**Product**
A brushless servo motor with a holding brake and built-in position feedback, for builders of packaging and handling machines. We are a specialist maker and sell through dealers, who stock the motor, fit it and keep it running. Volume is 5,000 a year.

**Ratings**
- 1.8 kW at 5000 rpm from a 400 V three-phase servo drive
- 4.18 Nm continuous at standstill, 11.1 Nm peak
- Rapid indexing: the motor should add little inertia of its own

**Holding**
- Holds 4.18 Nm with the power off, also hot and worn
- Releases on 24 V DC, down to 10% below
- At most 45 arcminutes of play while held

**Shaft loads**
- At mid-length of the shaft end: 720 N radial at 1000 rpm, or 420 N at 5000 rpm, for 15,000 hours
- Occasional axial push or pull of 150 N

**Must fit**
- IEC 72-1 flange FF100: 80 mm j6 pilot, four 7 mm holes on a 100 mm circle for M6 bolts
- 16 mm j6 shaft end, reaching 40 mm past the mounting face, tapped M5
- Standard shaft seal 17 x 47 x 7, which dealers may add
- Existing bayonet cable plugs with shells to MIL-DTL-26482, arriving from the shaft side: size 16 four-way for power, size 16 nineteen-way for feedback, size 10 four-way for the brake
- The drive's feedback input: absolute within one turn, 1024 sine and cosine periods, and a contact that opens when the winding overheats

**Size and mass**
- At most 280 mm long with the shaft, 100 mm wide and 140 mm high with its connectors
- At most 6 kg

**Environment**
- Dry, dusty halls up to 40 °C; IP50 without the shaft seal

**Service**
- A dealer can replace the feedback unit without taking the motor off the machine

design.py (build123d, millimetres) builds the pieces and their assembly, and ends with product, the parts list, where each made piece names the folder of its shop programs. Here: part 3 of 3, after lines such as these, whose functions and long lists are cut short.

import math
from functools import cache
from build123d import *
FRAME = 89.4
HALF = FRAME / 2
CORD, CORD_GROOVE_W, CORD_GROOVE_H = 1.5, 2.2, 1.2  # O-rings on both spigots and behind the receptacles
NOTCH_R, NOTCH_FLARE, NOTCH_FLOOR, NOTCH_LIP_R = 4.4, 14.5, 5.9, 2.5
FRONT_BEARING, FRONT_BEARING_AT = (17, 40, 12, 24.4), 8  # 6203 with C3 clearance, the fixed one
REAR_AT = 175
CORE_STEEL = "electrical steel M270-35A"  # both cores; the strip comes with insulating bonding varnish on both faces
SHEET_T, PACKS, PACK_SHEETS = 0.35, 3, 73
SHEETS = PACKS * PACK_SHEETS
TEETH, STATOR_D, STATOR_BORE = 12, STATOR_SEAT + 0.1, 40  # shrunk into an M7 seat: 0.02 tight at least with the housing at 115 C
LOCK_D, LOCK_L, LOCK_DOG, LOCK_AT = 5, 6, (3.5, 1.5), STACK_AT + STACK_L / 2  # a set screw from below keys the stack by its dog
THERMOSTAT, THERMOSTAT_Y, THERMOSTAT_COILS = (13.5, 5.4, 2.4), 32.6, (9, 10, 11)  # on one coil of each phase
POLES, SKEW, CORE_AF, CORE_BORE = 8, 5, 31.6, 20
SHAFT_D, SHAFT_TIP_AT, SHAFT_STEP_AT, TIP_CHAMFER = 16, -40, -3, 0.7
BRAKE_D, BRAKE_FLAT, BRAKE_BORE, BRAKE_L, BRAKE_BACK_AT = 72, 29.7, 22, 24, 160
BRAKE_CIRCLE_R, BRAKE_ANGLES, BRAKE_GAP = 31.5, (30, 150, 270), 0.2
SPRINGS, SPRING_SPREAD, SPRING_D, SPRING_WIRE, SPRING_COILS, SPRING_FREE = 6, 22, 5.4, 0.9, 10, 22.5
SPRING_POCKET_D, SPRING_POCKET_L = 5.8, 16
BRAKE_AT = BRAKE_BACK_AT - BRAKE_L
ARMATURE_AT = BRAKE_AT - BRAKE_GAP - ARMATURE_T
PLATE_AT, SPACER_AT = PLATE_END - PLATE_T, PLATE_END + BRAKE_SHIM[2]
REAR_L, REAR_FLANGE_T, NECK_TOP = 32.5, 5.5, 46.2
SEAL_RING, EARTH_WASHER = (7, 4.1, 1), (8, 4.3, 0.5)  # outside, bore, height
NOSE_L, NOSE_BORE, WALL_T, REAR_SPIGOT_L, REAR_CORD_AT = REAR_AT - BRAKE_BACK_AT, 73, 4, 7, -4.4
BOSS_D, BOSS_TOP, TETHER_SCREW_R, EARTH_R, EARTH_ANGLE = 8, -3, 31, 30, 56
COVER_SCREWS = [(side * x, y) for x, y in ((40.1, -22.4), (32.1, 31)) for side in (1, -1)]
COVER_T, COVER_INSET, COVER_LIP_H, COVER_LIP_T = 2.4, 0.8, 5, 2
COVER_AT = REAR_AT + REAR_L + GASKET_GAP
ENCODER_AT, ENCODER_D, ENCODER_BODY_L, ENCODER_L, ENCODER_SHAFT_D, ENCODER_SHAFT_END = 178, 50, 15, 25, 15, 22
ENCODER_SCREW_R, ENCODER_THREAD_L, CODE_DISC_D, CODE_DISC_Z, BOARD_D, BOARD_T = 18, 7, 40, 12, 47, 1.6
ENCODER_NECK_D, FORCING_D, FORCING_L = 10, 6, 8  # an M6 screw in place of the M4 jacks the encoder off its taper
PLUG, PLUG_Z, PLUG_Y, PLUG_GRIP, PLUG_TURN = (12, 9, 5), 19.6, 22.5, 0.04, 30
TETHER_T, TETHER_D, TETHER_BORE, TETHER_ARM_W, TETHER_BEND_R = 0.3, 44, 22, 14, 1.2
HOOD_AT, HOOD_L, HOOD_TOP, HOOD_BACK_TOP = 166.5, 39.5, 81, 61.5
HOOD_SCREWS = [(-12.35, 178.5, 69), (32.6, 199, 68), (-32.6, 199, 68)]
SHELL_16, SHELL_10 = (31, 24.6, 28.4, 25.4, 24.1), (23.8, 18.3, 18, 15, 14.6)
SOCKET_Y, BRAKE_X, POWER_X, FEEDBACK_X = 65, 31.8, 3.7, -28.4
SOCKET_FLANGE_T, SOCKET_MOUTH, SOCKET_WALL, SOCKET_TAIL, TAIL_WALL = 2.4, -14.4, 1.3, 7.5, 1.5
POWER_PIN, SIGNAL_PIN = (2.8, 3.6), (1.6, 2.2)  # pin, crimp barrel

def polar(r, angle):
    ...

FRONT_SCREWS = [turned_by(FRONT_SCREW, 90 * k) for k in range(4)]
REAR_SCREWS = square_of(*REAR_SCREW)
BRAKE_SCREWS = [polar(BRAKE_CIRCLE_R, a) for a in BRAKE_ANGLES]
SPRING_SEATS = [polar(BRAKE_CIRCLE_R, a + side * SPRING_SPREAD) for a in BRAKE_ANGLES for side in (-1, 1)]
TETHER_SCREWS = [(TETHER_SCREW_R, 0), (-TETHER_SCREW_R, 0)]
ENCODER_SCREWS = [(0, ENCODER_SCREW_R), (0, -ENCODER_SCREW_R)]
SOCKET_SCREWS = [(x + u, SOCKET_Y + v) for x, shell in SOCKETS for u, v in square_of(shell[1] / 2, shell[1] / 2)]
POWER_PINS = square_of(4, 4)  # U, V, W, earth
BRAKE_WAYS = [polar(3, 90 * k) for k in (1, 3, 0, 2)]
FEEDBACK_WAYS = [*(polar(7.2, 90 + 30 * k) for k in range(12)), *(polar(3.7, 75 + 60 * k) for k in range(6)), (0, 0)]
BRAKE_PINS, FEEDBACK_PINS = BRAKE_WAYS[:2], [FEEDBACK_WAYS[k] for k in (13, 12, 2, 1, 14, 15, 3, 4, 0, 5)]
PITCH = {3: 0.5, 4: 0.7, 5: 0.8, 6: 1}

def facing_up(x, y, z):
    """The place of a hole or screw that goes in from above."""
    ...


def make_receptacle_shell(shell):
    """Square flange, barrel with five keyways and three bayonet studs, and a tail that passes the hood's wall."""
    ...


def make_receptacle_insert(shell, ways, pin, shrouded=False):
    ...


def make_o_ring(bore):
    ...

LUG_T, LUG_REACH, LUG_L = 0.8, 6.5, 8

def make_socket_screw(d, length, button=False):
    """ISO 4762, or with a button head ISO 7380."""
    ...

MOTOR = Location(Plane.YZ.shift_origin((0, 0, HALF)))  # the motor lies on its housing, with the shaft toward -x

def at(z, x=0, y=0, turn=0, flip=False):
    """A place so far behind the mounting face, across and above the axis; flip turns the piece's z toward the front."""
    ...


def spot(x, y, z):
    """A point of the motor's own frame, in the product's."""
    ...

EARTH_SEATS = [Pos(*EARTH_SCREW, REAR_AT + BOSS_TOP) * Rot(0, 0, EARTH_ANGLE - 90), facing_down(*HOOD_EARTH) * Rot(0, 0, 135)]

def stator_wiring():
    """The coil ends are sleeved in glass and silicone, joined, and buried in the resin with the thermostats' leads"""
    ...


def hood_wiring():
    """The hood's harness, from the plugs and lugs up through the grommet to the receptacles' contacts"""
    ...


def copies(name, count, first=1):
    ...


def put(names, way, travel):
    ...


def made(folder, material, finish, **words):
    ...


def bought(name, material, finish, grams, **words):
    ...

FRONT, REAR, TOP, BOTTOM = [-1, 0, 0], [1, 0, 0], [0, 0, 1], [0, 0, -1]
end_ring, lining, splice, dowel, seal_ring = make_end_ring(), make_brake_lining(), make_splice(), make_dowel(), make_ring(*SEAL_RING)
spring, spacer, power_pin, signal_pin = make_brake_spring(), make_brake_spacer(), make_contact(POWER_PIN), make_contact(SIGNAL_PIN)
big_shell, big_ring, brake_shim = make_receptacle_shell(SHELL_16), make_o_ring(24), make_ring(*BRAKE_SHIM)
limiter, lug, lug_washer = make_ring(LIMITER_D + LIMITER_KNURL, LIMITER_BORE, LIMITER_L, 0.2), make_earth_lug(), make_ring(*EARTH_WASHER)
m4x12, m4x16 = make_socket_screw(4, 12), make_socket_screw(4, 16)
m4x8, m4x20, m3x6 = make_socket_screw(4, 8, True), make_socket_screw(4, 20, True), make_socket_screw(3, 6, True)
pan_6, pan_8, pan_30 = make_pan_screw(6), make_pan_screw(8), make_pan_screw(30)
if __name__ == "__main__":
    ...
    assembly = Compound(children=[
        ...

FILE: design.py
        at(HOOD_AT, BRAKE_X, SOCKET_Y) * make_receptacle_shell(SHELL_10),  # Brake receptacle-1
        at(HOOD_AT, BRAKE_X, SOCKET_Y) * make_receptacle_insert(SHELL_10, BRAKE_WAYS, SIGNAL_PIN),  # Brake insert-1
        *[at(HOOD_AT, BRAKE_X + u, SOCKET_Y + v) * signal_pin for u, v in BRAKE_PINS],  # Brake contact
        at(HOOD_AT, POWER_X, SOCKET_Y) * big_shell,  # Power receptacle-1
        at(HOOD_AT, POWER_X, SOCKET_Y) * make_receptacle_insert(SHELL_16, POWER_PINS, POWER_PIN, True),  # Power insert-1
        *[at(HOOD_AT, POWER_X + u, SOCKET_Y + v) * power_pin for u, v in POWER_PINS],  # Power contact
        at(HOOD_AT, FEEDBACK_X, SOCKET_Y) * big_shell,  # Feedback receptacle-1
        at(HOOD_AT, FEEDBACK_X, SOCKET_Y) * make_receptacle_insert(SHELL_16, FEEDBACK_WAYS, SIGNAL_PIN),  # Feedback insert-1
        *[at(HOOD_AT, FEEDBACK_X + u, SOCKET_Y + v) * signal_pin for u, v in FEEDBACK_PINS],  # Feedback contact
        at(HOOD_AT + CORD_GROOVE_H / 2, BRAKE_X, SOCKET_Y) * make_o_ring(15),  # Small flange gasket-1
        *[at(HOOD_AT + CORD_GROOVE_H / 2, x, SOCKET_Y) * big_ring for x in (POWER_X, FEEDBACK_X)],  # Large flange gasket
        *[at(NOTCH_FLOOR, *p, flip=True) * m4x12 for p in FRONT_SCREWS],  # Front screw
        *[at(REAR_AT + REAR_FLANGE_T, x, y) * seal_ring for x, y in REAR_SCREWS if y > 0],  # Sealing ring
        *[at(REAR_AT + REAR_FLANGE_T + SEAL_RING[2] * (y > 0), x, y) * m4x16 for x, y in REAR_SCREWS],  # Rear screw
        *[at(PLATE_AT, *p, flip=True) * m4x20 for p in BRAKE_SCREWS],  # Counterplate screw
        *[at(BRAKE_BACK_AT + WALL_T, *p) * m4x12 for p in BRAKE_SCREWS],  # Brake screw
        at(ENCODER_AT + ENCODER_SHAFT_END) * make_socket_screw(4, 25),  # Encoder screw-1
        *[at(ENCODER_AT - TETHER_T, *p, flip=True) * m3x6 for p in ENCODER_SCREWS],  # Tether screw
        *[at(REAR_AT + BOSS_TOP + TETHER_T, *p) * m3x6 for p in TETHER_SCREWS],  # Tether screw
        *[MOTOR * seat * Pos(0, 0, LUG_T) * lug_washer for seat in EARTH_SEATS],  # Earth washer
        *[MOTOR * seat * Pos(0, 0, LUG_T + EARTH_WASHER[2]) * m4x8 for seat in EARTH_SEATS],  # Earth screw
        *[at(COVER_AT + COVER_T, *p) * pan_8 for p in COVER_SCREWS],  # Cover screw
        *[at(HOOD_AT - SOCKET_FLANGE_T, *p, flip=True) * pan_6 for p in SOCKET_SCREWS],  # Receptacle screw
        *[MOTOR * facing_up(x, y, z) * pan_30 for x, z, y in HOOD_SCREWS],  # Hood screw
    ])

    STATOR_SHEETS, ROTOR_SHEETS = copies("Stator lamination", SHEETS), copies("Rotor lamination", SHEETS)
    ROTOR_PACKS = [ROTOR_SHEETS[n * PACK_SHEETS:(n + 1) * PACK_SHEETS] for n in range(PACKS)]
    MAGNETS, POTTING = copies("Magnet", PACKS * POLES), ["Front potting-1", "Rear potting-1"]
    ENCODER = "sin/cos absolute encoder, 50 mm, 1024 periods, 9 V 80 mA"
    RECEPTACLES = {"Brake": "bayonet receptacle shell 10, 4 ways 13 A", "Power": "bayonet receptacle shell 16, 4 ways 30 A 600 V",
                   "Feedback": "bayonet receptacle shell 16, 19 ways 5 A"}
    WAYS = {"Brake": len(BRAKE_PINS), "Power": len(POWER_PINS), "Feedback": len(FEEDBACK_PINS)}
    product = {
        "name": "Brushless servo motor with holding brake, frame 100, 1.8 kW",
        "yearly": 5000,
        "pieces": {
            "Housing": made("housing", "aluminium 6063-T6", "black paint"),
            "Front shield": made("front_shield", "aluminium A380", "aluminium"),
            "Rear housing": made("rear_housing", "aluminium A380", "black paint"),
            "Rear cover": made("rear_cover", "aluminium A380", "black paint"),
            "Hood": made("hood", "aluminium A380", "black paint"),
            "Hood base": made("hood_base", "galvanised steel DX51D", "black paint"),
            "Cover gasket": made("cover_gasket", "rubber NBR", "black rubber"),

            "Hood gasket": made("hood_gasket", "rubber NBR", "black rubber"),
            "Neck gasket": made("neck_gasket", "rubber NBR", "black rubber"),
            "Stator lamination": made("stator_lamination", CORE_STEEL, "steel"),
            "Slot liner": made("slot_liner", "PET", "white plastic"),
            "Slot wedge": made("slot_wedge", "PBT-GF30 V0", "beige plastic"),
            "Lead duct": made("lead_duct", "PBT-GF30 V0", "beige plastic"),
            "Tooth insulator": made("tooth_insulator", "PBT-GF30 V0", "beige plastic"),
            "Shaft": made("shaft", "steel C45", "steel"),
            "Rotor lamination": made("rotor_lamination", CORE_STEEL, "steel"),
            "End ring": made("end_ring", "aluminium 6061-T6", "aluminium"),
            "Magnet band": made("magnet_band", "stainless steel 304", "stainless steel"),
            "Brake hub": made("brake_hub", "steel C45", "steel"),
            "Brake disc": made("brake_disc", "steel C45", "steel"),
            "Counterplate": made("counterplate", "mild steel S235", "steel"),
            "Armature": made("armature", "mild steel S235", "steel"),
            "Brake body": made("brake_body", "sintered steel", "blackened steel"),  # carbon-free, soft magnetic iron powder
            "Brake spring": made("brake_spring", "spring steel", "steel"),
            "Brake spacer": made("brake_spacer", "free-cutting steel 11SMnPb30", "steel"),
            "Tether": made("tether", "stainless spring steel 301", "stainless steel"),
            "Coil": bought("enamelled copper wire 0.75 class H, grade 2, 53 turns", "copper", "copper", 41),
            "Front potting": bought("heat-conducting epoxy resin, class F", "resin", "dark red plastic", 30),
            "Rear potting": bought("heat-conducting epoxy resin, class F", "resin", "dark red plastic", 55),
            "Thermostat": bought("insulated winding thermostat 140 C, normally closed", "PBT-GF30 V0", "black plastic", 0.6),
            "Stator socket": bought("keyed crimp socket, 5 ways 600 V 20 A", "PA6-GF30 V0", "white plastic", 2),
            "Stator plug": bought("keyed crimp plug, 5 ways 600 V 20 A", "PA6-GF30 V0", "white plastic", 2),
            "Brake socket": bought("keyed socket, 2 ways 5 A", "PA6-GF30 V0", "white plastic", 1),
            "Brake plug": bought("keyed crimp plug, 2 ways 5 A", "PA6-GF30 V0", "white plastic", 0.6),
            "Splice": bought("insulated crimp splice 1.5 mm2, 600 V", "copper", "pink plastic", 0.3),
            "Magnet": bought("NdFeB magnet N38UH 25.4 x 11.6 x 3.3, domed, nickel-plated", "NdFeB", "nickel", 6.3),
            "Brake coil": bought("potted brake coil 24 V 0.5 A 12 W", "copper", "copper", 130),
            "Brake lining": bought("ground holding-brake lining 55 x 46 x 1.1 with its glue film, friction 0.45 and 0.36 at least",
                                   "phenolic laminate", "brown plastic", 1.4),
            "Brake shim": bought("shim 4 x 6.5 x 0.3", "spring steel", "steel", 0.05),
            "Bore shim": bought("bearing shim 34 x 40 x 0.3", "spring steel", "steel", 0.8),
            "Shaft shim": bought("shim DIN 988 17 x 24 x 0.3", "spring steel", "steel", 0.5),
            "Front bearing inner ring": {"bought": "BEARING 6203"},
            "Front bearing outer ring": {"bought": "BEARING 6203"},
            "Rear bearing inner ring": {"bought": "BEARING 6202"},
            "Rear bearing outer ring": {"bought": "BEARING 6202"},
            "Bore circlip": bought("circlip DIN 472 40 x 1.75", "spring steel", "blackened steel", 5, flexible=True),
            "Shaft circlip": bought("circlip DIN 471 17 x 1", "spring steel", "steel", 1, flexible=True),
            "Hub circlip": bought("circlip DIN 471 18 x 1.2", "spring steel", "blackened steel", 1, flexible=True),
            "Wave spring": bought("wave spring for a 35 mm bearing, 3.6 free, 90 N at 2", "spring steel", "steel", 1, flexible=True),
            "Key": bought("parallel key DIN 6885 A 6 x 6 x 14", "steel C45", "steel", 3.6),
            "Front O-ring": {"bought": "ORING 76x1.5", "material": "rubber NBR"},
            "Rear O-ring": {"bought": "ORING 78x1.5", "material": "rubber NBR"},
            "Dowel": {"bought": "ISO2338 3x8"},
            "Encoder body": bought(ENCODER, "aluminium 6061-T6", "aluminium", 70, threads=[
                {"male": False, "d": 3, "pitch": PITCH[3], "from": [x, y, 0], "to": [x, y, ENCODER_THREAD_L]} for x, y in ENCODER_SCREWS]),
            "Encoder shaft": bought(ENCODER, "stainless steel 304", "stainless steel", 24, threads=[
                {"male": False, "d": FORCING_D, "pitch": PITCH[FORCING_D], "from": [0, 0, ENCODER_SHAFT_END],
                 "to": [0, 0, ENCODER_SHAFT_END - FORCING_L]}]),
            "Encoder board": bought(ENCODER, "FR4", "green plastic", 8),
            "Encoder cap": bought(ENCODER, "stainless steel 304", "stainless steel", 19),
            "Encoder plug": bought("keyed crimp plug, 8 ways", "PA6", "blue plastic", 1),
            "Earth lug": bought("flag ring terminal M4, to 2 x 1.5 mm2", "copper", "tin", 0.6),
            **{f"{use} receptacle": bought(name, "zinc", "nickel", 10 if use == "Brake" else 21) for use, name in RECEPTACLES.items()},
            **{f"{use} insert": bought(name, "PBT-GF30 V0", "black plastic", 2 if use == "Brake" else 6)
               for use, name in RECEPTACLES.items()},
            **{f"{use} contact": bought(name, "brass C360", "gold", 1.5 if use == "Power" else 0.6) for use, name in RECEPTACLES.items()},
            "Small flange gasket": {"bought": "ORING 15x1.5", "material": "rubber NBR"},
            "Large flange gasket": {"bought": "ORING 24x1.5", "material": "rubber NBR"},
            "Grommet": bought("oblong open grommet 44 x 17.5", "silicone", "black rubber", 1),
            "Rating label": bought("self-adhesive polyester label 46 x 28", "PET", "aluminium", 0.5),
            "Sealing ring": bought("copper sealing ring 4 x 7 x 1", "copper", "copper", 0.22),  # on the two screws inside the chamber
            "Earth washer": bought("serrated lock washer DIN 6798 A 4.3", "spring steel", "zinc steel", 0.14),
            "Compression limiter": bought("knurled compression limiter for M3, 5 x 3.1", "steel C45", "zinc steel", 0.27),
            # Every screw is class 8.8 or better, with a dry patch that locks it and seals its thread; the names leave that out
            "Stator screw": bought(
                f"set screw with dog point ISO 4028 M{LOCK_D} x {LOCK_L}", "bolt steel 23MnB4", "blackened steel", 0.65,
                threads=[{"male": True, "d": LOCK_D, "pitch": PITCH[LOCK_D], "from": [0, 0, 0], "to": [0, 0, LOCK_DOG[1] - LOCK_L]}]),
            "Front screw": {"bought": "ISO4762 M4x12", "finish": "blackened steel"},
            "Rear screw": {"bought": "ISO4762 M4x16", "finish": "blackened steel"},
            "Brake screw": {"bought": "ISO4762 M4x12"},
            "Counterplate screw": {"bought": "ISO7380 M4x20"},
            "Encoder screw": {"bought": "ISO4762 M4x25"},
            "Tether screw": {"bought": "ISO7380 M3x6"},
            "Earth screw": {"bought": "ISO7380 M4x8"},
            "Cover screw": {"bought": "ISO7045 M3x8", "finish": "blackened steel"},
            "Receptacle screw": {"bought": "ISO7045 M3x6", "finish": "blackened steel"},
            "Hood screw": {"bought": "ISO7045 M3x30", "finish": "blackened steel"},
        },
        # The brake disc turns with the rotor, but floats along the hub's teeth by half the air gap
        "bodies": {
            "frame": ["Housing-1"],
            "rotor": ["Shaft-1", *ROTOR_SHEETS, *MAGNETS, *copies("End ring", 2), "Magnet band-1", "Front bearing inner ring-1",
                      "Rear bearing inner ring-1", "Shaft circlip-1", "Shaft shim-1",
                      "Key-1", "Brake hub-1", "Hub circlip-1", "Brake disc-1", *copies("Brake lining", 2),
                      "Encoder shaft-1", "Encoder screw-1"],
            "armature": ["Armature-1"],
        },
        "joins": [
            *([a, b, "glue"] for stack in (STATOR_SHEETS, *ROTOR_PACKS) for a, b in zip(stack, stack[1:])),  # baked varnish
            *([sheet, "Housing-1", "press"] for sheet in STATOR_SHEETS),  # the housing is shrunk on at 200 C
            *([f"Coil-{k % TEETH + 1}", f"Tooth insulator-{k + 1}", "tie"] for k in range(2 * TEETH)),
            # The resin bonds insulators, liners, wedges, thermostats, star point and duct
            *([f"Tooth insulator-{k + 1}", STATOR_SHEETS[-(k // TEETH)], "glue"] for k in range(2 * TEETH)),
            *([f"Slot liner-{k + 1}", f"{other}-{k + 1}", "glue"] for k in range(TEETH) for other in ("Coil", "Slot wedge")),
            *([resin, other, "glue"] for resin, sheet in zip(POTTING, (0, -1)) for other in (STATOR_SHEETS[sheet], "Housing-1")),
            *([f"Thermostat-{n + 1}", f"Coil-{k + 1}", "glue"] for n, k in enumerate(THERMOSTAT_COILS)),
            *([name, POTTING[1], "glue"] for name in ("Splice-4", "Lead duct-1")),
            *([name, "Lead duct-1", "glue"] for name in [*copies("Splice", 3), "Stator socket-1"]),
            *([sheet, "Shaft-1", "press"] for sheet in [*ROTOR_SHEETS, *copies("End ring", 2)]),
            # Each magnet also is glued to all the sheets of its pack
            *([name, ROTOR_PACKS[k // POLES][PACK_SHEETS // 2], "magnet"] for k, name in enumerate(MAGNETS)),
            *(["Magnet band-1", under, "glue"] for under in [*MAGNETS, *copies("End ring", 2)]),
            ["Front bearing inner ring-1", "Shaft-1", "press"], ["Rear bearing inner ring-1", "Shaft-1", "press"],
            ["Front bearing outer ring-1", "Front shield-1", "press"],
            ["Bore circlip-1", "Front shield-1", "snap"], ["Shaft circlip-1", "Shaft-1", "snap"], ["Hub circlip-1", "Shaft-1", "snap"],
            *([lining, "Brake disc-1", "glue"] for lining in copies("Brake lining", 2)),
            ["Brake coil-1", "Brake body-1", "glue"], ["Rating label-1", "Rear cover-1", "glue"],
            ["Brake socket-1", "Brake body-1", "glue"],
            # Each plug also has a latch
            ["Encoder plug-1", "Encoder board-1", "press"], *([f"{use} plug-1", f"{use} socket-1", "press"] for use in ("Stator", "Brake")),
            *([name, "Hood base-1", "press"] for name in [*copies("Compression limiter", 3), "Grommet-1"]),
            *([pin, "Housing-1", "press"] for pin in copies("Dowel", 2)),
        ],
        "joints": [
            {"name": "brake", "type": "slide", "on": "frame", "moves": "armature", "at": spot(0, 0, ARMATURE_AT), "axis": REAR,
             "range": [0, BRAKE_GAP]},
            {"name": "shaft", "type": "hinge", "on": "frame", "moves": "rotor", "at": spot(0, 0, FRONT_BEARING_AT), "axis": REAR,
             "after": {"brake": BRAKE_GAP}},
        ],
        "stops": [{"joint": "brake", "at": 0, "between": ["Armature-1", "Brake lining-2"]},
                  {"joint": "brake", "at": BRAKE_GAP, "between": ["Armature-1", "Brake body-1"]}],
        "springs": [{"copy": f"Brake spring-{k + 1}", "from": ["armature", spot(*p, BRAKE_AT - BRAKE_GAP)],
                     "to": ["frame", spot(*p, BRAKE_AT + SPRING_POCKET_L)]} for k, p in enumerate(SPRING_SEATS)],
        # With the magnets at 100 C, 0.69 Nm an ampere: 4.2 Nm at stall from 6.1 A crest, 11.5 Nm from 19 A, and 3.44 Nm at 5000 rpm
        # from 330 V; a phase has 1.56 ohms cold
        "drives": [{"joint": "shaft", "by": [STATOR_SHEETS[SHEETS // 2], "Magnet band-1"], "rated": 4.18, "peak": 11.1,
                    "speed": 30000, "brake": True}],
        "tools": [{"on": "Shaft-1", "at": spot(0, 0, SHAFT_TIP_AT / 2), "payload_kg": 43}],
        # Supplies, all from the servo drive in its cabinet, which also holds the fuses, the stop circuit and the brake relay:
        #   400 V three-phase, 6.1 A crest and 19 A peak: power contacts 1 to 3, 1.5 mm2 leads, stator plug and socket, duct,
        #     splices 1 to 3, four coils each, star point at splice 4
        #   earth: power contact 4, 1.5 mm2 leads, a lug on a bare boss of the hood and one on the rear housing; on from there through
        #     bare metal that screws clamp, to housing, shield, receptacles, the cover's stops and the hood base's limiters
        #   24 V 0.5 A: brake contacts 1 and 2, 0.5 mm2 leads, brake plug and socket, brake coil; the springs apply the brake when it is cut
        #   9 V 80 mA and the sine, cosine and data pairs: feedback contacts 1 to 8, encoder plug
        #   three thermostats in series, opening at 140 C: feedback contacts 9 and 10, stator plug and socket, duct
        "cables": [*stator_wiring(), *hood_wiring()],
        "order": [
            put("Housing-1", TOP, 100), put("Dowel-1", FRONT, 10), put("Dowel-2", REAR, 10),
            {"group": "stator", "steps": [
                {"put": STATOR_SHEETS[:1]}, *(put(sheet, REAR, 2) for sheet in STATOR_SHEETS[1:]),
                put(copies("Slot liner", TEETH), REAR, 85), put(copies("Tooth insulator", TEETH), FRONT, 5),
                put(copies("Tooth insulator", TEETH, TEETH + 1), REAR, 5),
                {"put": copies("Coil", TEETH), "in_place": "wound"}, put(copies("Slot wedge", TEETH), FRONT, 90),
                put(copies("Thermostat", 3), REAR, 5), put("Splice-4", REAR, 5)]},
            put("@stator", REAR, 160), put("Stator screw-1", BOTTOM, 10),
            {"group": "duct", "steps": [{"put": ["Lead duct-1"]}, put(copies("Splice", 3), TOP, 6), put("Stator socket-1", TOP, 6)]},
            # The potting mould holds the duct; poured under vacuum, the resin also soaks the coils and fills the slots
            put("@duct", REAR, 60), {"put": POTTING, "in_place": "poured"},
            {"group": "front end", "steps": [
                {"put": ["Front shield-1"]}, put(["Front bearing inner ring-1", "Front bearing outer ring-1"], FRONT, 25),
                put("Bore shim-1", FRONT, 12), put("Bore circlip-1", FRONT, 12), put("Front O-ring-1", REAR, 15)]},
            put("@front end", FRONT, 20), put(copies("Front screw", 4), FRONT, 20),
            *({"group": f"pack {n + 1}", "steps": [{"put": pack[:1]}, *(put(sheet, REAR, 2) for sheet in pack[1:])]}
              for n, pack in enumerate(ROTOR_PACKS)),
            {"group": "disc", "steps": [{"put": ["Brake disc-1"]}, put("Brake lining-1", FRONT, 8), put("Brake lining-2", REAR, 5)]},
            # The brake is closed with its disc centred on a dummy hub, and the springs keep it there
            {"group": "brake", "steps": [
                {"put": ["Brake body-1"]}, put("Brake coil-1", FRONT, 20), put("Brake socket-1", REAR, 6),
                put(copies("Brake spring", SPRINGS), FRONT, 20), put("Armature-1", FRONT, 5), put(copies("Brake spacer", 3), FRONT, 10),
                put(copies("Brake shim", 3), FRONT, 3), put("@disc", FRONT, 8), put("Counterplate-1", FRONT, 8),
                put(copies("Counterplate screw", 3), FRONT, 22)]},
            {"group": "rear end", "steps": [{"put": ["Rear housing-1"]}, put("Wave spring-1", FRONT, 16), put("Rear O-ring-1", FRONT, 15)]},
            {"group": "rotor", "steps": [
                {"put": ["Shaft-1"]}, put("End ring-1", REAR, 160), *(put(f"@pack {n + 1}", REAR, 155) for n in range(PACKS)),
                *(put(name, [0, *polar(1, SKEW * (k // POLES - 1) + 360 / POLES * k)], 6) for k, name in enumerate(MAGNETS)),
                put("End ring-2", REAR, 80), put("Magnet band-1", REAR, 160), put("Key-1", TOP, 8), put("Brake hub-1", REAR, 75),
                put("Hub circlip-1", REAR, 58),
                # In full view and with no force, the loose brake is turned until it drops onto the hub's teeth; the bearing is pressed
                # on behind it, and the rear housing slides over the bearing
                put("@brake", REAR, 65), put(["Rear bearing inner ring-1", "Rear bearing outer ring-1"], REAR, 28),
                put("@rear end", REAR, 30), put(copies("Brake screw", 3), REAR, 55)]},
            # A mandrel in the shaft's end thread guides the rotor through the stator, and draws it into the front bearing against
            # a sleeve on the inner ring; the duct slides through the bearing wall's window as the nose enters
            put("@rotor", REAR, 222), put(copies("Sealing ring", 2), REAR, 30), put(copies("Rear screw", 4), REAR, 45),
            put("Shaft shim-1", FRONT, 50), put("Shaft circlip-1", FRONT, 50),
            # The contacts are crimped to their leads before they go into the inserts, and the plugs are fitted to the free ends last
            {"group": "hood", "steps": [
                {"put": ["Hood-1"]}, put(["Small flange gasket-1", *copies("Large flange gasket", 2)], FRONT, 5),
                *(put([f"{use} receptacle-1", f"{use} insert-1", *copies(f"{use} contact", count)], FRONT, 15)
                  for use, count in WAYS.items()),
                put(copies("Receptacle screw", 12), FRONT, 22),
                *(put(f"Earth {part}-2", BOTTOM, 20) for part in ("lug", "washer", "screw"))]},
            {"group": "base", "steps": [{"put": ["Hood base-1"]}, put(copies("Compression limiter", 3), TOP, 5), put("Grommet-1", TOP, 8)]},
            put("Neck gasket-1", TOP, 5), put("@base", TOP, 8), put("Hood gasket-1", TOP, 5),
            # Plugs and lug hang down through the grommet, and are made fast from the open rear
            put("@hood", TOP, 10), put(copies("Hood screw", 3), TOP, 42),
            *(put(f"Earth {part}-1", REAR, 45) for part in ("lug", "washer", "screw")),
            put("Brake plug-1", REAR, 40), put("Stator plug-1", REAR, 40),
            {"group": "encoder", "steps": [
                {"put": ["Encoder body-1", "Encoder shaft-1", "Encoder board-1", "Encoder cap-1"]}, put("Tether-1", FRONT, 5),
                put(copies("Tether screw", 2), FRONT, 10)]},
            put("@encoder", REAR, 40), put("Encoder screw-1", REAR, 35), put(copies("Tether screw", 2, 3), REAR, 45),
            {"put": ["Encoder plug-1"], "path": [[0, *polar(4, 90 + PLUG_TURN)], [15, 0, 0]]},
            put("Cover gasket-1", REAR, 5), put("Rear cover-1", REAR, 8), put(copies("Cover screw", 4), REAR, 10),
            put("Rating label-1", REAR, 3),
        ],
        "show": [
            {"move": {"brake": BRAKE_GAP}, "seconds": 0.4}, {"move": {"shaft": 90}, "seconds": 0.7},
            {"move": {"shaft": 180}, "seconds": 0.7},
            {"move": {"shaft": 1080}, "seconds": 2.2, "steady": True}, {"move": {"shaft": 0}, "seconds": 1.8},
            {"move": {"brake": 0}, "seconds": 0.4}],
        "spec": {
            "size": [253, FRAME, HALF + HOOD_TOP], "grams": 5450, "volts": 400, "watts": 1800, "ip": 50,
            "mates": [["Front shield-1", "PCD 100"], ["Shaft-1", "M5"]],
            "loads": [{"on": "Shaft-1", "newtons": 720, "way": [0, 0, -1], "at": spot(0, 0, SHAFT_TIP_AT / 2)},
                      {"joint": "shaft", "newton_metres": 11.1}],
        },
    }
